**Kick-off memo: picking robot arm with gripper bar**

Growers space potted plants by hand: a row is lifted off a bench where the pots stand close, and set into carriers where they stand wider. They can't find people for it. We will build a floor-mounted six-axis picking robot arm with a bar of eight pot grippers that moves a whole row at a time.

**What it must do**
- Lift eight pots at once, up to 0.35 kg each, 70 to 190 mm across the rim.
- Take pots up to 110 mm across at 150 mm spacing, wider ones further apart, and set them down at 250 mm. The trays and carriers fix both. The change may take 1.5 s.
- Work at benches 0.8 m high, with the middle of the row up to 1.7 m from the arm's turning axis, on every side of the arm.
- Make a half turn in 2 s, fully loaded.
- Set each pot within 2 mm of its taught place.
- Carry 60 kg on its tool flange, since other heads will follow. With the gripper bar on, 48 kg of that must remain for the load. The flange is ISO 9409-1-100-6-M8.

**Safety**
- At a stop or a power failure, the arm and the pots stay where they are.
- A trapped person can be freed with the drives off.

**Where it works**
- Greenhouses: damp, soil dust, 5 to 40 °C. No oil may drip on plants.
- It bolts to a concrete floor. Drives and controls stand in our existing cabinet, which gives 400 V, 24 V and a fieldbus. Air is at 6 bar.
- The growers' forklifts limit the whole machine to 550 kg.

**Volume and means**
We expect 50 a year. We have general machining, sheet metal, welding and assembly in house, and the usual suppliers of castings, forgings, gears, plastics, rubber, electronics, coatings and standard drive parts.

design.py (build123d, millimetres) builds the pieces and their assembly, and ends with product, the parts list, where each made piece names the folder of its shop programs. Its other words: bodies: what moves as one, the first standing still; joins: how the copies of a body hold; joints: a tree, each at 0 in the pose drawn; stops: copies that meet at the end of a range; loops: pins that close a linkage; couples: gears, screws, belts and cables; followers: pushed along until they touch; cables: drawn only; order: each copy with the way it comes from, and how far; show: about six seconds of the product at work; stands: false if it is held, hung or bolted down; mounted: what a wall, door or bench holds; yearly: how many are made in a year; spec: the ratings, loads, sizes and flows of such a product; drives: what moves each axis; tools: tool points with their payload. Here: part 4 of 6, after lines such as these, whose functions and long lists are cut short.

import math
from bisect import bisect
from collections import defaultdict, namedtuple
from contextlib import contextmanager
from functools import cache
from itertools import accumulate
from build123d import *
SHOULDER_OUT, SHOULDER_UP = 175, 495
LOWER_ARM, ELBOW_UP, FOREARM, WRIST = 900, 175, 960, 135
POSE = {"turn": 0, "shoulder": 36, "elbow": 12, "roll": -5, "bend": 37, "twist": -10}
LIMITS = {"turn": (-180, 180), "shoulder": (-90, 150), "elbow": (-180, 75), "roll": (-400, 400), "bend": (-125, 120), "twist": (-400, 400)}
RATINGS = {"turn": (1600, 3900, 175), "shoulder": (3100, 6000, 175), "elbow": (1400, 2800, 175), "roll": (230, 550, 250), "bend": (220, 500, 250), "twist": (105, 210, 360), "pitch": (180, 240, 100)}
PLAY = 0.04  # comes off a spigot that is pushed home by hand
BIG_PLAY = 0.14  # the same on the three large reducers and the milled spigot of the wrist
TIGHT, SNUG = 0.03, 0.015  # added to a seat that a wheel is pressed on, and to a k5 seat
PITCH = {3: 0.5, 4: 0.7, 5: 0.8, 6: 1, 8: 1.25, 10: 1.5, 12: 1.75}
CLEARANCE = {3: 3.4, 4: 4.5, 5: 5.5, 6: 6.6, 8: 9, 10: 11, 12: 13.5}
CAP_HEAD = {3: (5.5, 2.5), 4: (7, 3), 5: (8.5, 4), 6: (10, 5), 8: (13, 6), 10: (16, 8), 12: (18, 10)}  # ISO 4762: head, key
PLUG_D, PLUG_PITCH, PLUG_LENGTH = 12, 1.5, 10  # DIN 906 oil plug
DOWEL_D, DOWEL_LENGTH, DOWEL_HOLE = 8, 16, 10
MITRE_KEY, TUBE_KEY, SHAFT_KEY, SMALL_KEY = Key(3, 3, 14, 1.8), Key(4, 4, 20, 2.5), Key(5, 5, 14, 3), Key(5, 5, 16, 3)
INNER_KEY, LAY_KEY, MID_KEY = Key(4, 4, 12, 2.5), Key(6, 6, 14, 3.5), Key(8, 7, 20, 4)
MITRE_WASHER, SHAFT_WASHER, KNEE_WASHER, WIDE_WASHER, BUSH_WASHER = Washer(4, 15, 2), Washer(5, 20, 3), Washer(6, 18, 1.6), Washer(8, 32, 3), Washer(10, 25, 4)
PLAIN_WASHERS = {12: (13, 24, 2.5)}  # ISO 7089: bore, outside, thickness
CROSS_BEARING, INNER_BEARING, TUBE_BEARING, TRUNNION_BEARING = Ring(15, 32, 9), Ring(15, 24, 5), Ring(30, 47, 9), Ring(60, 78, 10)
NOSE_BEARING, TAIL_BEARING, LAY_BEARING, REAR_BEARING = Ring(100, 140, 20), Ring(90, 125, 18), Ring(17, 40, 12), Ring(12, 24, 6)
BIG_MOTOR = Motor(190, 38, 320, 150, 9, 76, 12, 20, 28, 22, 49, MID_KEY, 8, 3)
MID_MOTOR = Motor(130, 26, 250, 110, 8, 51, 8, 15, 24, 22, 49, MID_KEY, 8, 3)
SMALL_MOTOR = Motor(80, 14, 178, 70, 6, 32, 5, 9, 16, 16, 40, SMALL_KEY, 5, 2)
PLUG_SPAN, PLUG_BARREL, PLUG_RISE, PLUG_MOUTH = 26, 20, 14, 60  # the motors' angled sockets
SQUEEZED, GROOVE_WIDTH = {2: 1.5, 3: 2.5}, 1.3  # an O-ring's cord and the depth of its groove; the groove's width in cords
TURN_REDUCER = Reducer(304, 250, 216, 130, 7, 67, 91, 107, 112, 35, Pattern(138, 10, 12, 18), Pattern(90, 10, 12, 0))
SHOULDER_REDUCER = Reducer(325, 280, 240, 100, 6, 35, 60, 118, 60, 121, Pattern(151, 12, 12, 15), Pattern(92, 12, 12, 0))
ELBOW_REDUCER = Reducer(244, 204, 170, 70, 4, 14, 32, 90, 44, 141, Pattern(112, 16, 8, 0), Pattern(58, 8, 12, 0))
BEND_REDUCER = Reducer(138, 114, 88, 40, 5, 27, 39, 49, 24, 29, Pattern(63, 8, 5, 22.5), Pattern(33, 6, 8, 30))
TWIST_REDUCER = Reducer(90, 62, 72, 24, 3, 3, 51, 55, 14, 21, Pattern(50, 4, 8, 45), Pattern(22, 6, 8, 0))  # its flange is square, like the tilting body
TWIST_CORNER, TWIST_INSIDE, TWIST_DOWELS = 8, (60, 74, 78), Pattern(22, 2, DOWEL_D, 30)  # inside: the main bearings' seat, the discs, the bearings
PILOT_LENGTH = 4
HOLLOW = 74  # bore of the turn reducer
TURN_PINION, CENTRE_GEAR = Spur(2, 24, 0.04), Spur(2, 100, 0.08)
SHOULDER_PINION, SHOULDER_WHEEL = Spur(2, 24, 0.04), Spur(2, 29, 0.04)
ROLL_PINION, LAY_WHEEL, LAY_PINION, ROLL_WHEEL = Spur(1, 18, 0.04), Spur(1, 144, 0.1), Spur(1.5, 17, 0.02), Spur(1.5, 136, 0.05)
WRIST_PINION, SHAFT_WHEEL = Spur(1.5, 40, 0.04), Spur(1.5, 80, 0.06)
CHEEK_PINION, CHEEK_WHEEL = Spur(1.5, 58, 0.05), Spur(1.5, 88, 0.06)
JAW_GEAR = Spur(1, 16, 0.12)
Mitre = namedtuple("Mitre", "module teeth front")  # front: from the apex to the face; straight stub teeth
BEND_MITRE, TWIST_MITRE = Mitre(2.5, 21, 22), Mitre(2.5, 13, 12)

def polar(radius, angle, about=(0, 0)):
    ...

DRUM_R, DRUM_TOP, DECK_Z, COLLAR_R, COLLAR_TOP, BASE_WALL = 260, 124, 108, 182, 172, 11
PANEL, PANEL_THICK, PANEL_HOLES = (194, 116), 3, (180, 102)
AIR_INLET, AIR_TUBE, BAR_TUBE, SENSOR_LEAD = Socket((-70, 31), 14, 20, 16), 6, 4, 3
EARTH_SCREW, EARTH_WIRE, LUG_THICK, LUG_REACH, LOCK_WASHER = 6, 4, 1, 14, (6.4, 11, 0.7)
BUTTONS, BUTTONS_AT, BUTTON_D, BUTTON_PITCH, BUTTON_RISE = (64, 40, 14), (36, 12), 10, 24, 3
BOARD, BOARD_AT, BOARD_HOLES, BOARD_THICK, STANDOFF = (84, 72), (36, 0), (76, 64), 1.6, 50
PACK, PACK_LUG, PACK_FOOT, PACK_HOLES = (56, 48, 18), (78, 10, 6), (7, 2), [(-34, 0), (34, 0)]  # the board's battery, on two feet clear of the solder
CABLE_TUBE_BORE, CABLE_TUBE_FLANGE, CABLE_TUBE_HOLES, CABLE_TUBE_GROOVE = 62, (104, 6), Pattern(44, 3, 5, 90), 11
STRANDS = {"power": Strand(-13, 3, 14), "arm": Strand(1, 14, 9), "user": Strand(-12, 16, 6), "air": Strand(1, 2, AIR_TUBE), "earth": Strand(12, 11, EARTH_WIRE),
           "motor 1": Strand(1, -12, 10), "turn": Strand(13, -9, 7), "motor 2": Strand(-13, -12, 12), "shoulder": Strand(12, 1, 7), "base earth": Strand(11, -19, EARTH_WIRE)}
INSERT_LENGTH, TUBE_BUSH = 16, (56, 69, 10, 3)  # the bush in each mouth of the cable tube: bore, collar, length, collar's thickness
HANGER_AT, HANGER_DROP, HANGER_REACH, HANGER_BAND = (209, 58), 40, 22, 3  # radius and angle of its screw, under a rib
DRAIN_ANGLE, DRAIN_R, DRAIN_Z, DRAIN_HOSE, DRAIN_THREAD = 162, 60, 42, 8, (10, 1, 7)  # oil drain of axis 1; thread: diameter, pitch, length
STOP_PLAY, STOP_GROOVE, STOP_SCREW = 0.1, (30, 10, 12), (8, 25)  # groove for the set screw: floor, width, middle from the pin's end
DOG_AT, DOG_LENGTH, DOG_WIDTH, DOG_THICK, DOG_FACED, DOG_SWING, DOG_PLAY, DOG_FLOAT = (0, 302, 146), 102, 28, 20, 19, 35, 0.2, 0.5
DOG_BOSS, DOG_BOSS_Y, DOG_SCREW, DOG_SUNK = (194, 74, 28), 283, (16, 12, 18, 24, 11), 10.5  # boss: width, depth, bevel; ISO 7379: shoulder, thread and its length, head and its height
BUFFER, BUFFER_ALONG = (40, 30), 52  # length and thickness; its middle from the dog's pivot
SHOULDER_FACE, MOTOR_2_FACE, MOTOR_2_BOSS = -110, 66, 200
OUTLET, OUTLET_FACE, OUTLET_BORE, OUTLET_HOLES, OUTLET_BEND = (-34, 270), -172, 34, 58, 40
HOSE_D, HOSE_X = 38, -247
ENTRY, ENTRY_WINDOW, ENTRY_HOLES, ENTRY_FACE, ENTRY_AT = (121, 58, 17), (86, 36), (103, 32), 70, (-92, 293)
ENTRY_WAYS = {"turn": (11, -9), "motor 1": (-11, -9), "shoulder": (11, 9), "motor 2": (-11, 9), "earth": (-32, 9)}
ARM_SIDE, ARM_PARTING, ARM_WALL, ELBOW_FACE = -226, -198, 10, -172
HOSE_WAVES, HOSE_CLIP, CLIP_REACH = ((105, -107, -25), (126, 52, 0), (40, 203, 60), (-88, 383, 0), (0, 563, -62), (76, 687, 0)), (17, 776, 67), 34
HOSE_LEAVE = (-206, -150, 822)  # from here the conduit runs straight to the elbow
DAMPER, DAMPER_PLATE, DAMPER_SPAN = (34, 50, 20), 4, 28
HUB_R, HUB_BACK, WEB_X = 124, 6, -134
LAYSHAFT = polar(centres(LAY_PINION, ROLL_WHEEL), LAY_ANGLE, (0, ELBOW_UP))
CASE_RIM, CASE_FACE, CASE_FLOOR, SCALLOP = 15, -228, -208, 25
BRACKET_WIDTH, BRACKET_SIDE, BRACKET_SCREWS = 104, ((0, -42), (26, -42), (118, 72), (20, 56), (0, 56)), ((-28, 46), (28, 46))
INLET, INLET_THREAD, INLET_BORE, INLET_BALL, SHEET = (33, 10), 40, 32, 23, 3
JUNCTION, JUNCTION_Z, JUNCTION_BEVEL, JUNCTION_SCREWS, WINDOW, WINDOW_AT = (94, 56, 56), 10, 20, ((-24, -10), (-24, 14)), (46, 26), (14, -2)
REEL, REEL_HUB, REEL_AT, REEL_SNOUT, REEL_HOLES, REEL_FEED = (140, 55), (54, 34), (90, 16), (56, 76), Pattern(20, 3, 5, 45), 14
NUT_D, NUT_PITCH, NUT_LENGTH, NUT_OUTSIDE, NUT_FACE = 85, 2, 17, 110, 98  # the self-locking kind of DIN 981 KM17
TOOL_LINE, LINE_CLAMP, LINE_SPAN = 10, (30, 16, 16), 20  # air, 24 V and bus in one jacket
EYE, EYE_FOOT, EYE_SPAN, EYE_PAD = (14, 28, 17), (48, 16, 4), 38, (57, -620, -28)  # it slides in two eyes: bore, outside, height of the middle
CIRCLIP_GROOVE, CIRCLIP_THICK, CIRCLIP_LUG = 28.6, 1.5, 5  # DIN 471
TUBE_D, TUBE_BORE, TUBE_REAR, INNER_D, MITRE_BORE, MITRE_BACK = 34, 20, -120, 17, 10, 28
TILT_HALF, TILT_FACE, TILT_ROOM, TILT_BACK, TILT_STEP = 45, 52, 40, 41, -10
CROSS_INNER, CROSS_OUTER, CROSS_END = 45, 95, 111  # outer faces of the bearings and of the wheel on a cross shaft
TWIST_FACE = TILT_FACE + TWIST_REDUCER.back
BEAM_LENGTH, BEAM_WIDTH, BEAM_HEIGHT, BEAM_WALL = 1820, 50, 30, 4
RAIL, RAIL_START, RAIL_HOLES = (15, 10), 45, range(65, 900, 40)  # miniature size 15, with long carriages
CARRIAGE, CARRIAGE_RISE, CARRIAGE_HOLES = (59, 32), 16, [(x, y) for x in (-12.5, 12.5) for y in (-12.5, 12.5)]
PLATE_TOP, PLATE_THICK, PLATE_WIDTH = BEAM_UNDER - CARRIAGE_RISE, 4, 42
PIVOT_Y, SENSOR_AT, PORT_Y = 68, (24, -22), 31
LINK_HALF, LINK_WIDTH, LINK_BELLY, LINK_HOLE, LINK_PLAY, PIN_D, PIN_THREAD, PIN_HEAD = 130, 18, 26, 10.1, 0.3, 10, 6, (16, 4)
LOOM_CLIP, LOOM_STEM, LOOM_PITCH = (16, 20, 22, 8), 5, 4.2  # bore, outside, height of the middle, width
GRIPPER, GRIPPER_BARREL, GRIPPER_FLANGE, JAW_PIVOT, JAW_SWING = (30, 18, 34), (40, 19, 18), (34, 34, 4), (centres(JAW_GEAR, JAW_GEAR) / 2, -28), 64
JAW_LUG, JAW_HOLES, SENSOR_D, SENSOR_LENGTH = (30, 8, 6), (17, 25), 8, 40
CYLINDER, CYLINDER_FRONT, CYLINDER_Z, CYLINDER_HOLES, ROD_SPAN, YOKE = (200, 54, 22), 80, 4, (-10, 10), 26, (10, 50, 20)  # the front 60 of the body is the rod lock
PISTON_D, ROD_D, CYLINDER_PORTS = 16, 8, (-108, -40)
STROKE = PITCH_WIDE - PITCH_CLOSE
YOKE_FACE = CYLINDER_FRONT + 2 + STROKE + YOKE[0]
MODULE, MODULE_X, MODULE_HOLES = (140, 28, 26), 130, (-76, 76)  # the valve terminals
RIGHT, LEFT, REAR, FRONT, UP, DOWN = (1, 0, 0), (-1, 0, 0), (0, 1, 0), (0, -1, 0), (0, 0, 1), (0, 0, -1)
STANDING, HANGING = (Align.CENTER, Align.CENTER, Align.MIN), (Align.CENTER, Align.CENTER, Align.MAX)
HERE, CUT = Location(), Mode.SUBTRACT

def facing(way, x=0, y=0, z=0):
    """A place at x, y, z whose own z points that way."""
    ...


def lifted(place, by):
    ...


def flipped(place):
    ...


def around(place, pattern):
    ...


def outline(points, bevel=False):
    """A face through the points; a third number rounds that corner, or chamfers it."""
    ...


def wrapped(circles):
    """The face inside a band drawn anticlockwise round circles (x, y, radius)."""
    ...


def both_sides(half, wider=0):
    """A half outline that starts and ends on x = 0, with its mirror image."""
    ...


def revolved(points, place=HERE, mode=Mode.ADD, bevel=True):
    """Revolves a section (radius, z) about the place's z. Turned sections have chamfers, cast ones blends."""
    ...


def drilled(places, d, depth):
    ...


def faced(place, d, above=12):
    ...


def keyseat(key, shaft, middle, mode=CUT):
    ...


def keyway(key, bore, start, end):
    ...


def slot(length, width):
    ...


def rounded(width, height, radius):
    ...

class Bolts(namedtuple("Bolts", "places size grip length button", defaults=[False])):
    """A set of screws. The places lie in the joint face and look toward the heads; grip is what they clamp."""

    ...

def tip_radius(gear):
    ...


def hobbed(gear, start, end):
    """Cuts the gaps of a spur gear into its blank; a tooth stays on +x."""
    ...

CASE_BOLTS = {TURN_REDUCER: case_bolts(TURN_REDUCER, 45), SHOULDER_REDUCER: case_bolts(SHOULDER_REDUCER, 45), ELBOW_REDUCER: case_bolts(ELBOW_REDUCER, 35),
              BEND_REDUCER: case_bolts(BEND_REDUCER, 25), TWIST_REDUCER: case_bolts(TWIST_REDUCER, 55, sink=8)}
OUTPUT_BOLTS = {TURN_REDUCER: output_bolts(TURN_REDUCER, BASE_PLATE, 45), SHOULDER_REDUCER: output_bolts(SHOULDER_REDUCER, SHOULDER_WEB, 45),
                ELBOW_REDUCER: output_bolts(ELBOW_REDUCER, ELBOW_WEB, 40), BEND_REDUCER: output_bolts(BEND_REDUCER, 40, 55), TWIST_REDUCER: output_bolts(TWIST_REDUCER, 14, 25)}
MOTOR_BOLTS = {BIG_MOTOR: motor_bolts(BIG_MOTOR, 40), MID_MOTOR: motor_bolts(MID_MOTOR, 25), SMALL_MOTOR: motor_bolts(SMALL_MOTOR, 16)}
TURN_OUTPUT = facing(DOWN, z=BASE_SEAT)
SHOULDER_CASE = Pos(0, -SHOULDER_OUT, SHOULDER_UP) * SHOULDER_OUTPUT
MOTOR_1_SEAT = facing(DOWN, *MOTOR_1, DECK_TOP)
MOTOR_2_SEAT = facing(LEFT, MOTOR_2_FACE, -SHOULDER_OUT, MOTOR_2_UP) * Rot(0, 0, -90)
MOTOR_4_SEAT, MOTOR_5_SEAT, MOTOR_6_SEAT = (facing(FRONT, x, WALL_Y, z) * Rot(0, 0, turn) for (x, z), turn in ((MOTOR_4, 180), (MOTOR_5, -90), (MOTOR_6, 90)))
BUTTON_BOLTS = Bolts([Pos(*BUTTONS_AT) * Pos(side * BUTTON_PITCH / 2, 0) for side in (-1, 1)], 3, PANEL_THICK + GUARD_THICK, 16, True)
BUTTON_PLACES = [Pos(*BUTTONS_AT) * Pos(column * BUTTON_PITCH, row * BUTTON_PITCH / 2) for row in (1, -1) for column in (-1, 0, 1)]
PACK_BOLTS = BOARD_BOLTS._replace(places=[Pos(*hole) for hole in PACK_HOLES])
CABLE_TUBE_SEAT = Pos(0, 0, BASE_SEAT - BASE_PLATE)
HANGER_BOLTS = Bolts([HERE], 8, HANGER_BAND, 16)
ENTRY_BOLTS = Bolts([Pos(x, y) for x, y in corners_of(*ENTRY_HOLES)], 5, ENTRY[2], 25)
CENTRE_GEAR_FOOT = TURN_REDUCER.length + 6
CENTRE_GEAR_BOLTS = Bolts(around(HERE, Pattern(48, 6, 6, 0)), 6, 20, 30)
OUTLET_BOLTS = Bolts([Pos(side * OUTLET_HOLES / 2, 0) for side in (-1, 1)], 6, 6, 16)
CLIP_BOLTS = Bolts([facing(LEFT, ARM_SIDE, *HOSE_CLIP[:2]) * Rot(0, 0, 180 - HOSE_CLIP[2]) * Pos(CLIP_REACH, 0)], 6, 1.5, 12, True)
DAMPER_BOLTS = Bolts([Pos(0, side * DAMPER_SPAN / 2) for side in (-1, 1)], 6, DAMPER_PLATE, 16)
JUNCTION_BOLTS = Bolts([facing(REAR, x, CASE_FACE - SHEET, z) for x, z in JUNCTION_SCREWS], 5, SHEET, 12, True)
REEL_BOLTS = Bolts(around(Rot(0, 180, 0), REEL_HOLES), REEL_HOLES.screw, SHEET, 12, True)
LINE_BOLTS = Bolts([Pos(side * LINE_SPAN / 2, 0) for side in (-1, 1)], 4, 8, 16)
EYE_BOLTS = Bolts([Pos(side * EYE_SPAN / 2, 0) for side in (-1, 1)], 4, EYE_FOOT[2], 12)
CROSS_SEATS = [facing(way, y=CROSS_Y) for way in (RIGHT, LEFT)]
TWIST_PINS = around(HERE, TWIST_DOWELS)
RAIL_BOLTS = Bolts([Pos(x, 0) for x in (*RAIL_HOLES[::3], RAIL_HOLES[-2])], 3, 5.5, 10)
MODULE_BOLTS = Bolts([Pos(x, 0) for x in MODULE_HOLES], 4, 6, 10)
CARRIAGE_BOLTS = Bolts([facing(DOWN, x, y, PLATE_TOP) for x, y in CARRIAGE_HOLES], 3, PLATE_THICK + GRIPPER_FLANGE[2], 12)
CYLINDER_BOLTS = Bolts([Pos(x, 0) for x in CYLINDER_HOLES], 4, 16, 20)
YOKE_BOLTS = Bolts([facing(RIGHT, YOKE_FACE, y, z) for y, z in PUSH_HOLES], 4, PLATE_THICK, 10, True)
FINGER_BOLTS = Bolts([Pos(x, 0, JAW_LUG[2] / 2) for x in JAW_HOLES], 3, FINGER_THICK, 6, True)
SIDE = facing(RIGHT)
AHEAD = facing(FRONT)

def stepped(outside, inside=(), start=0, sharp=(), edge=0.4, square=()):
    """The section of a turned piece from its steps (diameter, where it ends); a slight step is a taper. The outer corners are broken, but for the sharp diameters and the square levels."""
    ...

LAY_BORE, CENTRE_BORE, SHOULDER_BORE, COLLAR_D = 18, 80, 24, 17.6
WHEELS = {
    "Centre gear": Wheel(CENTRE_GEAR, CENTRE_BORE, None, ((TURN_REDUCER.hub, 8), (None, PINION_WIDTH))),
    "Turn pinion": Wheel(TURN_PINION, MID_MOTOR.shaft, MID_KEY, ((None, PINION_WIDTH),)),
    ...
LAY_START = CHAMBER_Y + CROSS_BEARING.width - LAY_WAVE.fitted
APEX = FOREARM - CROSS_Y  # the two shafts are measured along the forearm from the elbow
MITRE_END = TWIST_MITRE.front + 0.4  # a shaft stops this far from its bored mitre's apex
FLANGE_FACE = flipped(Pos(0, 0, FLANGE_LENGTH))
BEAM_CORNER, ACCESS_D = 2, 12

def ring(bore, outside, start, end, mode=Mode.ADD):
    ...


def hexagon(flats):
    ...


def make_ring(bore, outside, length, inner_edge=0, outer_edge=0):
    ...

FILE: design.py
@cache
def make_lip_seal(seal):
    """Its back lies on z = 0, and the lip presses on the shaft."""
    shaft, outside, width = seal.bore / 2, seal.outside / 2, seal.width
    wall = min((outside - shaft) / 3.5, 2)
    with BuildPart() as part:
        revolved([(shaft + wall / 2, 0), (outside, 0), (outside, width, 0.3 * wall), (outside - wall, width), (outside - wall, wall), (shaft + 1.5 * wall, wall), (shaft + 1.5 * wall, width - wall / 2),
                  (shaft + wall / 2, width - wall / 2), (shaft - 0.15 * wall, width - 1.5 * wall)])
    return part.part


def make_lock_nut():
    with BuildPart() as nut:
        revolved(stepped(((NUT_OUTSIDE, NUT_LENGTH - 2), (NUT_FACE, NUT_LENGTH)), ((NUT_D, NUT_LENGTH),), edge=1))
        with PolarLocations(NUT_OUTSIDE / 2, 4):
            Box(7, 8, NUT_LENGTH, align=STANDING, mode=CUT)
    return nut.part


def make_circlip():
    inner = CIRCLIP_GROOVE / 2
    with BuildPart() as clip:
        with BuildSketch():
            with Locations((0, 0.7)):
                Circle(inner + 2.8)
            with Locations((0, -inner)):
                Rectangle(12, 2 * CIRCLIP_LUG)
            Circle(inner + CIRCLIP_LUG, mode=Mode.INTERSECT)
            Circle(inner, mode=CUT)
            Rectangle(4.2, 2 * inner, align=(Align.CENTER, Align.MAX), mode=CUT)
            with Locations((-4.1, -inner - 2.5), (4.1, -inner - 2.5)):
                Circle(1, mode=CUT)
        extrude(amount=CIRCLIP_THICK)
    return clip.part


@cache
def make_standoff():
    with BuildPart() as standoff:
        extrude(Rot(0, 0, 30) * hexagon(5.5), STANDOFF)
        drilled([Pos(0, 0, 8), Pos(0, 0, STANDOFF)], 3, 8)
    return standoff.part


PIN_SHANK = 2 * PLATE_THICK + 3 * LINK_PLAY


@cache
def make_shoulder_screw(thread_length):
    with BuildPart() as screw:
        revolved(stepped(((PIN_THREAD, 0), (PIN_D - 0.02, PIN_SHANK), (PIN_HEAD[0], PIN_SHANK + PIN_HEAD[1])), start=-thread_length, sharp=[PIN_D - 0.02]))
        extrude(Pos(0, 0, PIN_SHANK + PIN_HEAD[1]) * hexagon(PIN_D / 2), -3, mode=CUT)
    return screw.part


DOG_SHANK = DOG_SUNK + DOG_FACED + DOG_FLOAT


def make_dog_screw():
    (shoulder, size, length, head, height), shank = DOG_SCREW, DOG_SHANK
    with BuildPart() as screw:
        revolved(stepped(((size, 0), (shoulder - 0.02, shank), (head, shank + height)), start=-length, sharp=[shoulder - 0.02], edge=0.8))
        extrude(Pos(0, 0, shank + height) * hexagon(shoulder / 2), -5, mode=CUT)
    return screw.part


def make_set_screw():
    size, length = STOP_SCREW
    with BuildPart() as screw:
        revolved(stepped(((size, 0),), start=-length, edge=0.6))
        extrude(hexagon(size / 2), -size / 2, mode=CUT)
    return screw.part


@cache
def make_stop_buffer():
    with BuildPart() as buffer:
        extrude(rounded(*BUFFER, 4), DOG_THICK)
    return buffer.part


@cache
def make_damper():
    """A polyurethane pad, bonded to a steel plate."""
    with BuildPart() as damper:
        extrude(rounded(*DAMPER[:2], 4), DAMPER[2])
        chamfer(damper.faces().sort_by(Axis.Z)[-1].edges(), 2)
        DAMPER_BOLTS.clear(sink=DAMPER[2] - DAMPER_PLATE)
    return damper.part


# ================================================================ Servo motors: flange on z = 0, shaft along +z
def groove(seat, cord, middle):
    ring(seat - 2 * SQUEEZED[cord], seat + 1, middle - GROOVE_WIDTH * cord / 2, middle + GROOVE_WIDTH * cord / 2, CUT)


def motor_inside(motor):
    """Diameters of the room, the rotor, the journals and the bearings."""
    room = round((motor.side - 2 * motor.notch) * math.sqrt(2)) - 8
    return room, round(0.58 * room), motor.shaft + 4, 2 * motor.shaft + 8


def motor_levels(motor):
    """Where, from the front, the front bearing, the stator, the rear bearing, the brake and the resolver start and end."""
    return [(-round(a * motor.length), -round(b * motor.length)) for a, b in ((0.07, 0.02), (0.62, 0.12), (0.71, 0.66), (0.87, 0.73), (0.96, 0.89))]


def motor_mouth(motor, side):
    """The mouth of the power socket (1) or the resolver socket (-1); it looks toward the flange."""
    return Pos(side * PLUG_SPAN / 2, motor.side / 2 + PLUG_RISE, PLUG_MOUTH - motor.length)


@cache
def make_motor_case(motor):
    half, notch = motor.side / 2, motor.side / 2 - motor.notch
    (room, _, journal, bearing), (front, _, rear, _, resolver) = motor_inside(motor), motor_levels(motor)
    with BuildPart() as case:
        extrude(rounded(motor.side, motor.side, 10), -motor.flange)
        quarter = [Vector(half, notch), Vector(notch, notch), Vector(notch, half)]
        corners = [(*tuple(p.rotate(Axis.Z, turn))[:2], motor.notch / 5) for turn in range(0, 360, 90) for p in quarter]
        extrude(outline(corners), -motor.length)
        chamfer(case.faces().sort_by(Axis.Z)[0].edges(), motor.notch / 8)
        revolved(stepped(((motor.pilot - PLAY, motor.spigot),)))
        groove(motor.pilot, motor.cord, motor.spigot / 2)
        with Locations(Pos(0, half, 12 - motor.length)):
            Box(PLUG_SPAN + PLUG_BARREL - 4, PLUG_RISE, 26, align=(Align.CENTER, Align.MIN, Align.MIN))
        with Locations(*(motor_mouth(motor, side) for side in (-1, 1))):
            Cylinder(PLUG_BARREL / 2, PLUG_MOUTH - 12, align=HANGING)
        steps = ((room, rear[0]), (bearing, rear[1]), (room, front[0]), (bearing, front[1]), (journal + 1, motor.spigot))
        revolved(stepped(steps, start=resolver[0] - 2, edge=0), mode=CUT)
        MOTOR_BOLTS[motor].clear()
    return case.part


@cache
def make_motor_rotor(motor):
    (_, rotor, journal, _), (front, stator, rear, _, resolver) = motor_inside(motor), motor_levels(motor)
    with BuildPart() as part:
        steps = ((journal - 0.06, rear[1] + 0.05), (journal + 5, stator[0] + 8), (rotor, stator[1] - 8), (journal + 5, front[0] - 0.05), (journal - 0.06, motor.collar), (motor.shaft - 0.01, motor.reach))
        revolved(stepped(steps, start=resolver[0]))
        keyseat(motor.key, motor.shaft, (motor.collar + motor.reach) / 2 - 2, Mode.ADD)
        drilled([Pos(0, 0, motor.reach)], motor.tap, 4 * motor.tap)
    return part.part


def motor_rings(motor):
    """Stator, bearing, brake and resolver, as bore, outside and length."""
    (room, rotor, journal, bearing), (front, stator, rear, brake, resolver) = motor_inside(motor), motor_levels(motor)
    return {"stator": (rotor + 1, room, stator[1] - stator[0]), "bearing": (journal, bearing, min(end - start for start, end in (front, rear))),
            "brake": (journal + 1, room, brake[1] - brake[0]), "resolver": (journal + 1, room, resolver[1] - resolver[0])}


def make_motor_ring(motor, part):
    return make_ring(*motor_rings(motor)[part])


# ================================================================ Cycloidal reducers: output face on z = 0, body along -z
def reducer_inside(reducer):
    """Diameters of the main bearings' seat, the discs and the bearings' outside, and a hundredth of the length."""
    seat = round(0.92 * reducer.output)
    return *(TWIST_INSIDE if reducer is TWIST_REDUCER else (seat, seat + 6, (reducer.output + reducer.body) / 2)), reducer.length / 100


def reducer_groove(reducer):
    return -reducer.back - 8


@cache
def make_reducer_case(reducer):
    _, disc, bearing, unit = reducer_inside(reducer)
    body = reducer.body - (BIG_PLAY if reducer.body > 200 else PLAY)
    square = reducer is TWIST_REDUCER
    outside = [(body, -reducer.back), (reducer.flange * (1.5 if square else 1), -reducer.front), (body, -reducer.nose)]
    inside = [(reducer.hub + 1, -88 * unit), (bearing, -62 * unit), (disc + 0.4, -28 * unit), (bearing, -14 * unit), (reducer.output + 0.5, -reducer.nose)]
    with BuildPart() as case:
        revolved(stepped(outside[:2 if reducer.front == reducer.nose else 3], inside[reducer is BEND_REDUCER:], -reducer.length))
        if square:
            extrude(rounded(reducer.flange, reducer.flange, TWIST_CORNER), -reducer.length, mode=Mode.INTERSECT)
        if reducer.body > 200:
            groove(reducer.body, 3, reducer_groove(reducer))
        CASE_BOLTS[reducer].clear(sink=reducer.back - reducer.front - CASE_BOLTS[reducer].grip)
    return case.part


@cache
def make_reducer_output(reducer):
    """The carrier: two plates with posts between them."""
    seat, _, _, unit = reducer_inside(reducer)
    bolts, through = OUTPUT_BOLTS[reducer], reducer is BEND_REDUCER
    with BuildPart() as carrier:
        revolved(stepped(((seat - 0.06, -14 * unit + 0.05), (reducer.output, 0), (reducer.pilot - PLAY, PILOT_LENGTH)), ((HOLLOW * (reducer is TURN_REDUCER), PILOT_LENGTH),), -28 * unit))
        rear = -reducer.length if through else -86 * unit
        revolved(stepped(((reducer.output, -76 * unit - 0.05), (seat - 0.06, -62 * unit)), ((reducer.hub + 0.1, -62 * unit),), rear))
        with Locations(*around(Pos(0, 0, -63 * unit), reducer.output_holes)):
            Cylinder(0.75 * bolts.size, 36 * unit, align=STANDING)
        if through:
            bolts.clear(sink=reducer.length - bolts.grip, d=CAP_HEAD[bolts.size][0] + 1)
        else:
            drilled(bolts.places, bolts.size, bolts.length - bolts.grip + 2)
        if reducer is TWIST_REDUCER:
            drilled(TWIST_PINS, DOWEL_D, DOWEL_HOLE)
        if reducer is TURN_REDUCER:
            drilled([Pos(*polar(DRAIN_R, -DRAIN_ANGLE), PILOT_LENGTH)], DRAIN_HOSE, PILOT_LENGTH + 28 * unit)  # the oil's way to the drain
    return carrier.part


@cache
def make_reducer_disc(reducer):
    _, disc, _, unit = reducer_inside(reducer)
    with BuildPart() as part:
        ring(reducer.hub + 0.1, disc, 0, 14 * unit)
        drilled(around(Pos(0, 0, 14 * unit), reducer.output_holes), 1.5 * reducer.output_holes.screw + 1, 14 * unit)
    return part.part


def make_reducer_bearing(reducer):
    seat, _, bearing, unit = reducer_inside(reducer)
    return make_ring(seat, bearing, 14 * unit)


SHOULDER_COLLAR = MOTOR_2_FACE - BIG_MOTOR.collar - WHEELS["Shoulder wheel"].length() - SHOULDER_FACE
# Keyed stubs: the collar from the output face, diameter, key, length, washer
INPUT_SHAFTS = {SHOULDER_REDUCER: (SHOULDER_COLLAR, SHOULDER_BORE, MID_KEY, WHEELS["Shoulder wheel"].length() - 1, WIDE_WASHER),
                BEND_REDUCER: (CROSS_OUTER - TILT_HALF, CROSS_BEARING.bore, SHAFT_KEY, 15.5, SHAFT_WASHER), TWIST_REDUCER: (TWIST_FACE - MITRE_BACK, MITRE_BORE, MITRE_KEY, MITRE_BACK - MITRE_END, MITRE_WASHER)}


@cache
def make_reducer_input(reducer):
    """The eccentric shaft: a hollow one for the centre gear, a keyed sleeve for a motor's shaft, or a keyed stub for a gear."""
    unit = reducer.length / 100
    middle = ((reducer.hub, -47 * unit + 0.05), (reducer.hub + 6, -43 * unit - 0.05), (reducer.hub, -29 * unit))
    with BuildPart() as shaft:
        if reducer is TURN_REDUCER:
            revolved(stepped(((CENTRE_BORE - PLAY, -CENTRE_GEAR_FOOT), *middle), ((HOLLOW, -29 * unit),), -CENTRE_GEAR_FOOT - PILOT_LENGTH))
            drilled(CENTRE_GEAR_BOLTS.on(facing(DOWN, z=-CENTRE_GEAR_FOOT)).places, CENTRE_GEAR_BOLTS.size, 13)
        elif reducer is ELBOW_REDUCER:
            motor, gap = MID_MOTOR, HUB_BACK - ELBOW_FACE
            revolved(stepped(middle, ((motor.shaft, motor.reach + 1 - gap), (0, -29 * unit)), motor.collar - gap))
            keyway(motor.key, motor.shaft, motor.collar - gap, motor.reach + 1 - gap)
        else:
            collar, d, key, length, washer = INPUT_SHAFTS[reducer]
            revolved(stepped(((d + SNUG if reducer is TWIST_REDUCER else d - 0.01, -collar), *middle), start=-collar - length))
            keyseat(key, d, -collar - length / 2, CUT if reducer is TWIST_REDUCER else Mode.ADD)
            drilled([facing(DOWN, z=-collar - length)], washer.screw, 3 * washer.screw)
    return shaft.part


# ================================================================ Harness fittings
SOCKET_NUT = 5


@cache
def make_socket(socket):
    with BuildPart() as part:
        revolved(stepped(((socket.hole, PANEL_THICK), (socket.flange, PANEL_THICK + 3), (socket.hole - 2, PANEL_THICK + 18)), ((0, PANEL_THICK + 6), (socket.hole - 6, PANEL_THICK + 18)), -socket.inside))
        with PolarLocations(socket.hole / 5, 6):
            Cylinder(1, PANEL_THICK + 14, align=STANDING)
    return part.part


def make_socket_nut(socket):
    return make_ring(socket.hole, socket.flange, SOCKET_NUT)


def make_air_inlet():
    _, hole, flange, inside = AIR_INLET
    with BuildPart() as fitting:
        end = PANEL_THICK + 14
        revolved(stepped(((hole, PANEL_THICK), (flange, PANEL_THICK + 4), (hole - 2, end)), ((AIR_TUBE, -2), (AIR_TUBE - 2, PANEL_THICK), (AIR_TUBE, end)), -inside))
    return fitting.part


def make_cable_lug():
    with BuildPart() as lug:
        extrude(wrapped([(0, 0, EARTH_SCREW), (LUG_REACH, 0, 2.5)]), LUG_THICK)
        ring(0, EARTH_SCREW + 0.4, 0, LUG_THICK, CUT)
    return lug.part


def make_cable_insert():
    with BuildPart() as insert:
        ring(0, CABLE_TUBE_BORE + 0.6, 0, INSERT_LENGTH)
        for x, y, d in STRANDS.values():
            drilled([Pos(x, y, INSERT_LENGTH)], d, INSERT_LENGTH)
    return insert.part


HANGER_RING = Pos(0, HANGER_REACH, HANGER_DROP) * Plane.ZX.location * Rot(0, 0, 180)  # its x is up, and its z runs with the harness


def make_cable_hanger():
    outside, half = CABLE_TUBE_BORE / 2 + HANGER_BAND, INSERT_LENGTH / 2
    with BuildPart() as hanger:
        extrude(outline([(-10, -10, 8), (10, -10, 8), (10, HANGER_REACH + half), (-10, HANGER_REACH + half)]), HANGER_BAND)
        extrude(Pos(0, HANGER_REACH) * rounded(20, INSERT_LENGTH, 0), HANGER_DROP - outside + 2)
        revolved([(CABLE_TUBE_BORE / 2, -half), (outside, -half), (outside, half), (CABLE_TUBE_BORE / 2, half)], HANGER_RING)
        HANGER_BOLTS.clear()
    return hanger.part


@cache
def make_tube_bush():
    bore, collar, length, thick = TUBE_BUSH
    with BuildPart() as bush:
        revolved(stepped(((CABLE_TUBE_BORE + 2 * TIGHT, 0), (collar, thick)), ((bore, thick),), -length, edge=1.2))
    return bush.part


DRAIN_MOUTH, DRAIN_NIPPLE = facing(RIGHT, 20, 0, CABLE_TUBE_SEAT.position.Z - DRAIN_Z), -24


def make_drain_elbow():
    (size, _, length), (reach, _, drop) = DRAIN_THREAD, DRAIN_MOUTH.position
    with BuildPart() as elbow:
        revolved(stepped(((size, 0), (size + 4, drop + 7)), start=-length))
        revolved(stepped(((DRAIN_HOSE + 5, 0),), start=-reach), DRAIN_MOUTH)
        drilled([facing(DOWN, z=-length)], DRAIN_HOSE - 2, length + drop + 4)
        drilled([DRAIN_MOUTH], DRAIN_HOSE - 2, reach)
    return elbow.part


def make_drain_fitting():
    """Its cap comes off to let the oil out."""
    with BuildPart() as fitting:
        revolved(stepped(((PLUG_D - 2, -BASE_WALL - 1), (PLUG_D, 0), (PLUG_D + 2, 16)), start=DRAIN_NIPPLE))
        extrude(hexagon(17), 6)
        drilled([facing(DOWN, z=DRAIN_NIPPLE)], DRAIN_HOSE - 2, 12 - DRAIN_NIPPLE)
    return fitting.part


def make_battery_pack():
    with BuildPart() as pack:
        with BuildSketch():
            with Locations(*PACK_HOLES):
                Circle(PACK_FOOT[0] / 2)
        extrude(amount=-PACK_FOOT[1])
        extrude(Pos(0, 0, -PACK_FOOT[1]) * rounded(*PACK[:2], 3), PACK_FOOT[1] - PACK[2])
        extrude(Pos(0, 0, -PACK_FOOT[1]) * rounded(*PACK_LUG[:2], 4), PACK_FOOT[1] - PACK_LUG[2])
        PACK_BOLTS.tap(through=PACK_LUG[2])
    return pack.part


def make_line_clamp():
    width, length, height = LINE_CLAMP
    with BuildPart() as clamp:
        extrude(rounded(width, length, 2), height)
        drilled([facing(REAR, 0, length / 2, height / 2)], TOOL_LINE, length)
        LINE_BOLTS.clear(sink=height - LINE_BOLTS.grip, d=CAP_HEAD[LINE_BOLTS.size][0] + 0.5)
    return clamp.part


@cache
def make_line_eye():
    """Flared at both mouths."""
    (bore, outside, middle), half = EYE, EYE_FOOT[1] / 2
    with BuildPart() as eye:
        extrude(rounded(*EYE_FOOT[:2], 4), EYE_FOOT[2])
        revolved([(bore / 2, -half, 6), (outside / 2, -half), (outside / 2, half), (bore / 2, half, 6)], facing(REAR, z=middle), bevel=False)
        EYE_BOLTS.clear()
    return eye.part


REEL_MOUTH = Pos(-REEL_SNOUT[1], REEL_SNOUT[0], REEL_HUB[1] + REEL[1] / 2) * facing(LEFT)


def make_line_reel():
    """Its hub, with the rotary union and the slip ring, stands on z = 0; the line is fed in there, and pays out through the snout."""
    (hub, start), end = REEL_HUB, REEL_HUB[1] + REEL[1]
    with BuildPart() as reel:
        revolved([(0, 0), (hub / 2, 0), (hub / 2, start, 4), (REEL[0] / 2, start, 3), (REEL[0] / 2, end, 8), (0, end)], bevel=False)
        revolved([(0, -REEL_SNOUT[1]), (EYE[1] / 2 - 2, -REEL_SNOUT[1]), (EYE[1] / 2 - 2, 0, 2), (EYE[0] / 2, 0, 2), (EYE[0] / 2, -12), (0, -12)], REEL_MOUTH, bevel=False)
        drilled([flipped(HERE)], TOOL_LINE, 6)
        drilled(REEL_BOLTS.places, REEL_BOLTS.size, 11)
    return reel.part


@cache
def make_loom_clip():
    bore, outside, middle, width = LOOM_CLIP
    with BuildPart() as clip:
        revolved(stepped(((LOOM_STEM + 4 * TIGHT, 0), (width - 1, middle - outside / 2 + 1.5)), start=-PLATE_THICK))
        revolved([(bore / 2, -width / 2, 0.6), (outside / 2, -width / 2), (outside / 2, width / 2), (bore / 2, width / 2, 0.6)], facing(RIGHT, z=middle))
    return clip.part


def make_cable_entry():
    with BuildPart() as entry:
        extrude(rounded(*ENTRY[:2], 6), ENTRY[2])
        for name, spot in ENTRY_WAYS.items():
            drilled([Pos(*spot, ENTRY[2])], STRANDS[name].d, ENTRY[2])
        ENTRY_BOLTS.clear()
    return entry.part

def make_brake_buttons():
    with BuildPart() as buttons:
        with Locations(BUTTONS_AT):
            Box(*BUTTONS, align=HANGING)
        with Locations(*BUTTON_PLACES):
            Cylinder(BUTTON_D / 2, PANEL_THICK + BUTTON_RISE, align=STANDING)
        drilled(BUTTON_BOLTS.places, BUTTON_BOLTS.size, 7)
    return buttons.part


ELBOW_REACH, ELBOW_COLLAR = OUTLET_FACE - HOSE_X, 18


def make_conduit_elbow():
    """Flange on z = 0; it turns toward -y, which is up on the frame."""
    with BuildPart() as elbow:
        with BuildLine(Plane.YZ) as way:
            FilletPolyline((0, 0), (0, ELBOW_REACH), (-OUTLET_BEND - ELBOW_COLLAR, ELBOW_REACH), radius=OUTLET_BEND)
        with BuildSketch():
            Circle(HOSE_D / 2 + 2)
            Circle(OUTLET_BORE / 2, mode=CUT)
        sweep(path=way.line)
        extrude(Face(slot(OUTLET_HOLES + 26, 54).outer_wire(), [Wire.make_circle(OUTLET_BORE / 2 + 1)]), OUTLET_BOLTS.grip)
        revolved([(HOSE_D / 2 + 1, 0), (27, 0, 2), (27, ELBOW_COLLAR, 2), (HOSE_D / 2 + 1, ELBOW_COLLAR)], facing(FRONT, 0, -OUTLET_BEND - 2, ELBOW_REACH))
        OUTLET_BOLTS.clear()
    return elbow.part


@cache
def make_hose_clip():
    band, rise = CLIP_BOLTS.grip, ARM_SIDE - HOSE_X
    with BuildPart() as clip:
        revolved([(HOSE_D / 2 + 0.5, -8), (rise, -8), (rise, 8), (HOSE_D / 2 + 0.5, 8)], facing(FRONT, -CLIP_REACH, 0, rise))
        extrude(outline([(4 - CLIP_REACH, -8), (8, -8, 7), (8, 8, 7), (4 - CLIP_REACH, 8)]), band)
        drilled([Pos(0, 0, band)], CLEARANCE[CLIP_BOLTS.size], band)
    return clip.part


INLET_SEAT = facing(LEFT, -BRACKET_WIDTH / 2, CASE_FACE - INLET[0], INLET[1])
JUNCTION_BACK = facing(FRONT, y=CASE_FACE - SHEET)


def make_conduit_ball():
    inside = (ELBOW * INLET_SEAT).inverse()
    with BuildPart() as holder:
        Sphere(INLET_BALL, arc_size1=0, align=STANDING)
        ring(0, INLET_THREAD, -12, 0)
        Sphere(INLET_BORE / 2, mode=CUT)
        ring(0, INLET_BORE, -12, 0, CUT)
        faced(Plane((0, 0, 0), z_dir=(inside * ARM * Pos(*HOSE_LEAVE)).position).location, INLET_BORE, INLET_BALL)
    return holder.part


def make_junction_box():
    (width, depth, height), left, back = JUNCTION, SHEET - BRACKET_WIDTH / 2, CASE_FACE - SHEET
    low, high = JUNCTION_Z - height / 2, JUNCTION_Z + height / 2
    with BuildPart() as box:
        extrude(facing(RIGHT, left) * outline([(back, low, 3), (back, high, 3), (back - depth, high, 3), (back - depth, low, JUNCTION_BEVEL)], bevel=True), width)
        extrude(Pos(left, back) * outline([(0, 0), (0, -4), (4, 0)]), height, both=True, mode=CUT)
        extrude(JUNCTION_BACK * Pos(*WINDOW_AT) * rounded(WINDOW[0] - 1, WINDOW[1] - 1, 5), -2 * SHEET)
        drilled(JUNCTION_BOLTS.places, JUNCTION_BOLTS.size, 11)
        drilled([lifted(INLET_SEAT, -SHEET)], INLET_THREAD, 12)
    return box.part


# ================================================================ Bought units of the bar
def rail_section(play=0):
    half, high = RAIL[0] / 2 + play, RAIL[1] + play
    return outline(both_sides([(0, 0), (half, 0), (half, 5.5), (half - 1.2, 6.7), (half, 7.9), (half, high), (0, high)]))


@cache
def make_rail():
    with BuildPart() as rail:
        extrude(facing(RIGHT, RAIL_START) * rail_section(), BEAM_LENGTH / 2 - RAIL_START)
        RAIL_BOLTS._replace(places=[Pos(x, 0) for x in RAIL_HOLES]).clear(sink=RAIL[1] - RAIL_BOLTS.grip, d=6)
    return rail.part


@cache
def make_carriage():
    with BuildPart() as carriage:
        with Locations((0, 0, CARRIAGE_RISE)):
            Box(*CARRIAGE, CARRIAGE_RISE - 4, align=HANGING)
        extrude(SIDE * rail_section(0.04), CARRIAGE[0], both=True, mode=CUT)
        drilled([Pos(x, y, CARRIAGE_RISE) for x, y in CARRIAGE_HOLES], CARRIAGE_BOLTS.size, 5)
    return carriage.part


JAW_PIN = 3


@cache
def make_gripper_body():
    """Its flange lies on z = 0 and it hangs below; the air comes in by the elbow at its back."""
    with BuildPart() as body:
        extrude(rounded(*GRIPPER_FLANGE[:2], 3), -GRIPPER_FLANGE[2])
        extrude(rounded(*GRIPPER_BARREL[:2], 4), -GRIPPER_BARREL[2])
        extrude(rounded(*GRIPPER[:2], 2), -GRIPPER[2])
        with Locations((0, 0, JAW_PIVOT[1] + tip_radius(JAW_GEAR) + 1)):
            Box(GRIPPER[0], JAW_LUG[1] + 0.1, GRIPPER[2], align=HANGING, mode=CUT)
        with Locations(*(facing(FRONT, side * JAW_PIVOT[0], 0, JAW_PIVOT[1]) for side in (-1, 1))):
            Cylinder(JAW_PIN / 2, GRIPPER[1] + 1)
        revolved([(0, 0), (3, 0), (3, PORT_Y), (0, PORT_Y)], facing(REAR, z=-13))
        revolved(stepped(((8, -GRIPPER_FLANGE[2]),), start=-17), Pos(0, PORT_Y))
        drilled([Pos(x, y) for x, y in CARRIAGE_HOLES], CLEARANCE[CARRIAGE_BOLTS.size], GRIPPER_FLANGE[2])
    return body.part


@cache
def make_gripper_jaw(pitches):
    """The two jaws are geared to each other, so one's teeth stand half a pitch on."""
    with BuildPart() as hub:
        Cylinder(tip_radius(JAW_GEAR), JAW_LUG[1])
        hobbed(JAW_GEAR, -JAW_LUG[1] / 2, JAW_LUG[1] / 2)
    with BuildPart() as jaw:
        add(Rot(90, 0, 0) * Rot(0, 0, 360 * pitches / JAW_GEAR.teeth) * hub.part)
        Box(*JAW_LUG, align=(Align.MIN, Align.CENTER, Align.CENTER))
        Cylinder(JAW_PIN / 2 + 0.02, JAW_LUG[1], rotation=(90, 0, 0), mode=CUT)
        FINGER_BOLTS.tap(through=JAW_LUG[2])
    return jaw.part


SENSOR_TOP = 5


@cache
def make_sensor():
    with BuildPart() as sensor:
        revolved(stepped(((SENSOR_D - 1.2, 3 + SENSOR_TOP - SENSOR_LENGTH), (SENSOR_D, SENSOR_TOP)), start=SENSOR_TOP - SENSOR_LENGTH))
    return sensor.part


RODS = [facing(RIGHT, 0, side * ROD_SPAN / 2, CYLINDER[2] / 2) for side in (-1, 1)]
PISTON_LENGTH = 8


@cache
def make_cylinder_body():
    """It lies on z = 0, with its rods along +x."""
    with BuildPart() as body:
        extrude(facing(RIGHT, CYLINDER_FRONT) * Pos(0, CYLINDER[2] / 2) * rounded(*CYLINDER[1:], 3), -CYLINDER[0])
        for rod in RODS:
            revolved(stepped(((PISTON_D, PISTON_LENGTH), (ROD_D + 0.06, CYLINDER_FRONT)), start=-STROKE, edge=0), rod, CUT)
        CYLINDER_BOLTS.clear(sink=CYLINDER[2] - CYLINDER_BOLTS.grip)
    return body.part


@cache
def make_cylinder_rods():
    with BuildPart() as rods:
        for rod in RODS:
            revolved(stepped(((PISTON_D - 0.06, PISTON_LENGTH), (ROD_D, YOKE_FACE - 1))), rod)
        extrude(facing(RIGHT, YOKE_FACE) * Pos(0, CYLINDER[2] / 2) * rounded(*YOKE[1:], 3), -YOKE[0])
        drilled(YOKE_BOLTS.places, YOKE_BOLTS.size, 8)
    return rods.part


@cache
def make_valve_terminal():
    with BuildPart() as terminal:
        Box(*MODULE, align=STANDING)
        extrude(rounded(2 * MODULE_HOLES[1] + 12, 14, 5), MODULE_BOLTS.grip)
        MODULE_BOLTS.clear()
    return terminal.part


@cache
def make_beam_plug():
    with BuildPart() as plug:
        extrude(rounded(BEAM_WIDTH, BEAM_HEIGHT, BEAM_CORNER), 3)
        extrude(rounded(BEAM_WIDTH - 2 * BEAM_WALL + 2 * TIGHT, BEAM_HEIGHT - 2 * BEAM_WALL + 2 * TIGHT, 1), -14)
        extrude(rounded(BEAM_WIDTH - 2 * BEAM_WALL - 4, BEAM_HEIGHT - 2 * BEAM_WALL - 4, 1), -14, mode=CUT)
    return plug.part


ARM = Pos(0, -SHOULDER_OUT, SHOULDER_UP) * Rot(POSE["shoulder"], 0, 0)
ELBOW = ARM * Pos(0, 0, LOWER_ARM) * Rot(POSE["elbow"], 0, 0)
ROLL = ELBOW * Pos(0, 0, ELBOW_UP) * Rot(0, POSE["roll"], 0)
FORK = ROLL * Pos(0, -FOREARM, 0)
BEND = FORK * Rot(POSE["bend"], 0, 0)
TOOL = BEND * Pos(0, -WRIST, 0) * Rot(0, POSE["twist"], 0) * Rot(-90, 0, 0)


def way_of(place):
    return place.z_axis.direction


def meshed(first, gear, seat, mate):
    """The seat, turned until the mate's teeth lie in the gaps of the gear at first."""
    toward = (way_of(seat), way_of(first)) if isinstance(gear, Mitre) else (seat.position - first.position, first.position - seat.position)
    angles = [math.atan2(way.dot(place.y_axis.direction), way.dot(place.x_axis.direction)) / math.tau for way, place in zip(toward, (first, seat))]
    sense = math.copysign(1, way_of(first).cross(toward[0]).dot(way_of(seat).cross(toward[1])))
    return seat * Rot(0, 0, 360 * (angles[1] - sense * (angles[0] * gear.teeth + 0.5) % 1 / mate.teeth))


TURN_INPUT = TURN_OUTPUT
CENTRE_GEAR_SEAT = TURN_INPUT * facing(DOWN, z=-CENTRE_GEAR_FOOT)
ROTOR_1 = meshed(CENTRE_GEAR_SEAT, CENTRE_GEAR, MOTOR_1_SEAT, TURN_PINION)
SHOULDER_WHEEL_SEAT = flipped(lifted(SHOULDER_CASE, -SHOULDER_COLLAR))
ROTOR_2 = meshed(SHOULDER_WHEEL_SEAT, SHOULDER_WHEEL, MOTOR_2_SEAT, SHOULDER_PINION)
SHAFTS = ROLL * AHEAD
LAY = meshed(SHAFTS, ROLL_WHEEL, ELBOW * facing(FRONT, LAYSHAFT[0], LAY_START, LAYSHAFT[1]), LAY_PINION)
ROTOR_4 = meshed(LAY, LAY_WHEEL, ELBOW * MOTOR_4_SEAT, ROLL_PINION)
ROTOR_5, ROTOR_6 = (meshed(SHAFTS, SHAFT_WHEEL, ELBOW * seat, WRIST_PINION) for seat in (MOTOR_5_SEAT, MOTOR_6_SEAT))
SHAFT_MITRES = flipped(lifted(SHAFTS, APEX))
BEND_CROSS, TWIST_CROSS = (meshed(SHAFT_MITRES, gear, FORK * seat, gear) for gear, seat in zip((BEND_MITRE, TWIST_MITRE), CROSS_SEATS))
BEND_WHEEL, TILT_SHAFT = (meshed(cross, CHEEK_PINION, FORK * facing(way), CHEEK_WHEEL) for cross, way in ((BEND_CROSS, RIGHT), (TWIST_CROSS, LEFT)))
TWIST_MITRE_SEAT = meshed(TILT_SHAFT, TWIST_MITRE, BEND * AHEAD, TWIST_MITRE)
FLANGE_SEAT = TOOL * FLANGE_FACE


# ================================================================ The register of copies: where each lies, what it moves with, how it goes in
PLACES, BODIES, JOINS, ORDER, PIECES = defaultdict(list), defaultdict(list), [], [[]], {}
JOINTS, COUPLES, LOOPS, STOPS, FOLLOWERS = [], [], [], [], []


def numbers(vector):
    return [round(value, 12) for value in vector]


def copy(name, body, place):
    PLACES[name].append(place)
    BODIES[body].append(f"{name}-{len(PLACES[name])}")
    return BODIES[body][-1]


def put(copies, place=None, travel=0, **words):
    """One step of the order; the copies come along the place's z, from that far out."""
    coming = {"from": numbers(way_of(place) * math.copysign(1, travel)), "travel": abs(travel)} if travel else {}
    ORDER[-1].append({"put": copies, **coming, **words})


def fit(name, body, place, travel=0, along=None, **words):
    put([copy(name, body, place)], along or place, travel, **words)
    return BODIES[body][-1]


@contextmanager
def group(name, place, travel):
    ORDER.append([])
    yield
    steps = ORDER.pop()
    ORDER[-1].append({"group": name, "steps": steps})
    put([f"@{name}"], place, travel)


def press(first, second):
    JOINS.append([first, second, "press"])


def thread(place, d, pitch, length, male=False):
    return {"male": male, "d": d, "pitch": pitch, "from": numbers(place.position), "to": numbers(lifted(place, -length).position)}


def taps(bolts, depth):
    return [thread(at, bolts.size, PITCH[bolts.size], depth) for at in bolts.places]


def buy(name, sold_as, finish="steel", material="steel C45", **words):
    PIECES[name] = {"bought": sold_as, "finish": finish, "material": material, **words}
    return name


def screw_in(bolts, body, place=HERE, beyond=2):
    # Every screw and nut takes medium thread locker
    name = f"{'Button screw' if bolts.button else 'Screw'} M{bolts.size}x{bolts.length}"
    PIECES[name] = {"bought": f"{'ISO7380' if bolts.button else 'ISO4762'} M{bolts.size}x{bolts.length}", "finish": "zinc steel" if bolts.button else "blackened steel"}
    sides = defaultdict(list)
    for head in bolts.on(place).heads():
        sides[tuple(round(value, 3) for value in way_of(head))].append(head)
    for heads in sides.values():
        put([copy(name, body, head) for head in heads], heads[0], bolts.length + beyond)


def fit_washer(washer, body, places, travel=10):
    name = buy(f"Washer M{washer.screw}", f"thick washer {washer.screw + 0.4} x {washer.outside} x {washer.thick}, steel", "zinc steel")
    put([copy(name, body, place) for place in places], places[0], travel)


def secure(washer, body, place, length):
    """The washer and screw on a shaft's end."""
    fit_washer(washer, body, [place])
    screw_in(Bolts([place], washer.screw, washer.thick, length, True), body)


def fit_plain_washers(size, body, places):
    name = f"Plain washer M{size}"
    PIECES[name] = {"bought": f"ISO7089 M{size}", "finish": "zinc steel"}
    put([copy(name, body, place) for place in places], places[0], 10)


def screw_on_washers(bolts, body, place):
    """Where the heads would sink into aluminium."""
    fit_plain_washers(bolts.size, body, bolts.on(place).heads())
    screw_in(bolts._replace(grip=bolts.grip + PLAIN_WASHERS[bolts.size][2]), body, place)


def fit_nut(size, body, place, travel=10):
    PIECES[f"Nut M{size}"] = {"bought": f"ISO4032 M{size}", "finish": "zinc steel"}
    fit(f"Nut M{size}", body, place, travel)


def fit_lug(body, place):
    fit(buy("Cable lug", f"ring cable lug M{EARTH_SCREW}, 4 mm2, tinned copper", "nickel", "copper"), body, place, 15)
    fit(buy("Lock washer", f"toothed lock washer DIN 6797 A {LOCK_WASHER[0]}", "zinc steel", "spring steel"), body, lifted(place, LUG_THICK), 15)


def earth(bolts, body, link=HERE):
    """A screw of its own, on a face that is left bare."""
    fit_lug(body, link * bolts.places[0])
    screw_in(bolts, body, link)


def fit_key(key, body, place):
    fit(buy(f"Key {key.width}x{key.length}", f"parallel key DIN6885 A {key.width} x {key.height} x {key.length}, steel C45"), body, place, key.height + 2)


def fit_o_ring(seat, cord, body, place):
    name = f"O ring {seat - 2 * SQUEEZED[cord]:g}"
    PIECES[name] = {"bought": f"ORING {seat - 2 * SQUEEZED[cord]:g}x{cord}", "finish": "black rubber"}
    fit(name, body, place, in_place="opened")  # it is a closed ring, stretched into its groove


def fit_dowels(body, places, seat):
    PIECES["Dowel"] = {"bought": f"ISO2338 {DOWEL_D}x{DOWEL_LENGTH}"}
    for place in places:
        press(fit("Dowel", body, lifted(place, -DOWEL_LENGTH / 2), DOWEL_LENGTH), seat)


def fit_diamond_dowels(body, places, seat, centre):
    """centre: the spigot or round dowel that centres the mate. The diamonds are relieved toward it, so that their distance from it may stray."""
    for place in places:
        aimed = Plane(place.position, x_dir=place.position - centre.position, z_dir=way_of(place)).location
        press(fit("Diamond dowel", body, lifted(aimed, -DOWEL_LENGTH / 2), DOWEL_LENGTH), seat)


def fit_dowel_pair(body, places, seat):
    fit_dowels(body, places[:1], seat)
    fit_diamond_dowels(body, places[1:], seat, places[0])


def fit_plugs(body, places):
    buy("Oil plug", f"oil plug M{PLUG_D} x {PLUG_PITCH}, hexagon socket", "blackened steel", grams=7, threads=[thread(HERE, PLUG_D, PLUG_PITCH, PLUG_LENGTH, True)])
    for place in places:
        fit("Oil plug", body, place, PLUG_LENGTH + 4)


def fit_seal(seal, body, place, travel):
    sold_as = f"rotary shaft seal {seal.bore} x {seal.outside} x {seal.width}, type A, fkm"
    return fit(buy(f"Lip seal {seal.bore}", sold_as, "black rubber", "rubber FKM"), body, place, travel)


def fit_shim(shim, body, place, travel):
    fit(buy(f"Shim {shim.bore}", f"precision shim ring {shim.bore} x {shim.outside} x {shim.width}, steel, in steps of 0.02"), body, place, travel)


def fit_wave_washer(wave, body, place, travel):
    sold_as = f"wave spring washer for a ball bearing, {wave.outside} x {wave.bore} x {wave.thick}, free {wave.free}, {wave.newtons} N at {wave.fitted}"
    fit(buy(f"Wave washer {wave.outside:.0f}", sold_as, "steel", "spring steel", flexible=True), body, place, travel)


BEARINGS = {CROSS_BEARING: "BEARING 6002", INNER_BEARING: "BEARING 6802", TUBE_BEARING: "ball bearing 61906, 30 x 47 x 9", TRUNNION_BEARING: "thin section bearing 60 x 78 x 10, radial, 11.4 kN",
            NOSE_BEARING: "angular contact ball bearing 71920, 100 x 140 x 20", TAIL_BEARING: "angular contact ball bearing 71918, 90 x 125 x 18",
            LAY_BEARING: "cylindrical roller bearing NJ 203, 17 x 40 x 12, 17 kN", REAR_BEARING: "BEARING 6901"}


def bearing_ring(bearing, part, body, seat, place):
    name = f"Bearing {bearing.bore}x{bearing.outside} {part}"
    PIECES[name] = {"bought": BEARINGS[bearing]} if "BEARING" in BEARINGS[bearing] else {"bought": BEARINGS[bearing], "finish": "steel", "material": "bearing steel 100Cr6"}
    seated = copy(name, body, place)
    press(seated, seat)
    return seated


def fit_bearing(bearing, shaft, housing, place, travel):
    """shaft and housing: the body and the copy that each ring sits on."""
    put([bearing_ring(bearing, "inner", *shaft, place), bearing_ring(bearing, "outer", *housing, place)], place, travel)


MOTORS = {BIG_MOTOR: ("Big motor", 4.5, 28, 71, 26), MID_MOTOR: ("Mid motor", 3, 14, 42, 14), SMALL_MOTOR: ("Small motor", 1.2, 4, 12, 4)}  # name, kW, N m standing and at peak, kg
TORQUE_CONSTANT = 1.35  # N m an ampere; at 4500 rpm such a winding makes 367 V
MOTOR_SHARES = {"case": 0.22, "rotor": 0.22, "stator": 0.4, "bearing": 0.015, "brake": 0.1, "resolver": 0.03}


def fit_motor(motor, body, seat, rotor_body, rotor):
    """Puts the motor with its O-ring, and gives its stator and rotor."""
    name, power, standing, peak, mass = MOTORS[motor]
    amperes = f"{standing / TORQUE_CONSTANT:.0f} / {peak / TORQUE_CONSTANT:.0f} A"
    sold_as = f"AC servo motor {motor.side} square, 400 V {power} kW, {standing} / {peak} N m at {amperes}, to 4500 rpm, with resolver and 24 V holding brake"
    for part, share in MOTOR_SHARES.items():
        buy(f"{name} {part}", sold_as, {"case": "white paint", "stator": "copper"}.get(part, "steel"), grams=round(1000 * mass * share))
    PIECES[f"{name} rotor"]["threads"] = [thread(Pos(0, 0, motor.reach), motor.tap, PITCH[motor.tap], 4 * motor.tap)]
    front, stator, rear, brake, resolver = motor_levels(motor)
    width = motor_rings(motor)["bearing"][2]
    levels = (("stator", stator[0]), ("case", 0), ("bearing", front[0]), ("bearing", rear[1] - width), ("brake", brake[0]), ("resolver", resolver[0]))
    parts = [copy(f"{name} {part}", body, lifted(seat, z)) for part, z in levels] + [copy(f"{name} rotor", rotor_body, rotor)]
    put(parts)
    fit_o_ring(motor.pilot, motor.cord, body, lifted(seat, motor.spigot / 2))
    return [parts[0], parts[-1]]


REDUCER_PARTS = ("case", "output", "disc", "bearing", "input")
REDUCERS = {TURN_REDUCER: ("Turn reducer", (15000, 12200, 2300, 1300, 3600)), SHOULDER_REDUCER: ("Shoulder reducer", (17000, 15800, 3400, 1400, 1900)),  # name, grams of each part
            ELBOW_REDUCER: ("Elbow reducer", (6800, 5600, 1200, 600, 1100)), BEND_REDUCER: ("Bend reducer", (1400, 1250, 240, 140, 150)), TWIST_REDUCER: ("Twist reducer", (1300, 720, 180, 90, 80))}


def fit_reducer(reducer, case, output, shaft, travel=0):
    """case, output and shaft: the body and the place of each of the three."""
    (name, masses), unit = REDUCERS[reducer], reducer.length / 100
    rated, peak, _ = RATINGS[name.split()[0].lower()]
    sold_as = f"cycloidal reducer {reducer.flange}, ratio {reducer.ratio}, {rated} / {peak} N m, with main bearings" + f" for {RATINGS['bend'][1]} N m of tilt" * (reducer is TWIST_REDUCER)
    for part, grams in zip(REDUCER_PARTS, masses):
        buy(f"{name} {part}", sold_as, "white paint" if part == "case" else "steel", grams=grams)
    if reducer is not BEND_REDUCER:
        PIECES[f"{name} output"]["threads"] = taps(OUTPUT_BOLTS[reducer], OUTPUT_BOLTS[reducer].length - OUTPUT_BOLTS[reducer].grip + 2)
    if reducer is TURN_REDUCER:
        PIECES[f"{name} input"]["threads"] = taps(CENTRE_GEAR_BOLTS.on(facing(DOWN, z=-CENTRE_GEAR_FOOT)), 13)
    if reducer in INPUT_SHAFTS:
        collar, _, _, length, washer = INPUT_SHAFTS[reducer]
        PIECES[f"{name} input"]["threads"] = [thread(facing(DOWN, z=-collar - length), washer.screw, PITCH[washer.screw], 3 * washer.screw)]
    parts = [copy(f"{name} case", *case), copy(f"{name} output", *output), copy(f"{name} input", *shaft)]
    parts += [copy(f"{name} {part}", body, lifted(place, -level * unit)) for part, (body, place), levels in (("disc", output, (43, 61)), ("bearing", case, (28, 76))) for level in levels]
    put(parts, case[1], travel)
    if reducer.body > 200:
        fit_o_ring(reducer.body, 3, case[0], lifted(case[1], reducer_groove(reducer)))


def hinge(name, on, place, moves=None, **words):
    JOINTS.append({"name": name, "type": "hinge", "on": on, "moves": moves or name, "at": numbers(place.position), "axis": numbers(way_of(place)), **words})


def axis(name, on, moves, place):
    """One of the six."""
    hinge(name, on, place, moves, range=[limit - POSE[name] for limit in LIMITS[name]], after={other: 0 for other in POSE if other != name})


def couple(follows, drive, ratio, follower, driver, **words):
    COUPLES.append({"follows": follows, "drive": drive, "ratio": ratio, "between": [follower, driver], **words})


def geared(name, on, place, drive, gear, mate, follower, driver):
    """A shaft whose gear the mate on the joint drive turns."""
    hinge(name, on, place)
    other = Vector(next(joint["axis"] for joint in JOINTS if joint["name"] == drive))
    couple(name, drive, (-1 if isinstance(gear, Mitre) else -round(other.dot(way_of(place)))) * mate.teeth / gear.teeth, follower, driver)


def keyed(wheel, on, shaft, place, bore):
    """A wheel that meshes on one link while its shaft runs in the next."""
    hinge(wheel, on, place)
    LOOPS.append({"between": [wheel, shaft], "at": numbers((place * Pos(bore / 2, 0)).position), "axis": numbers(way_of(place))})
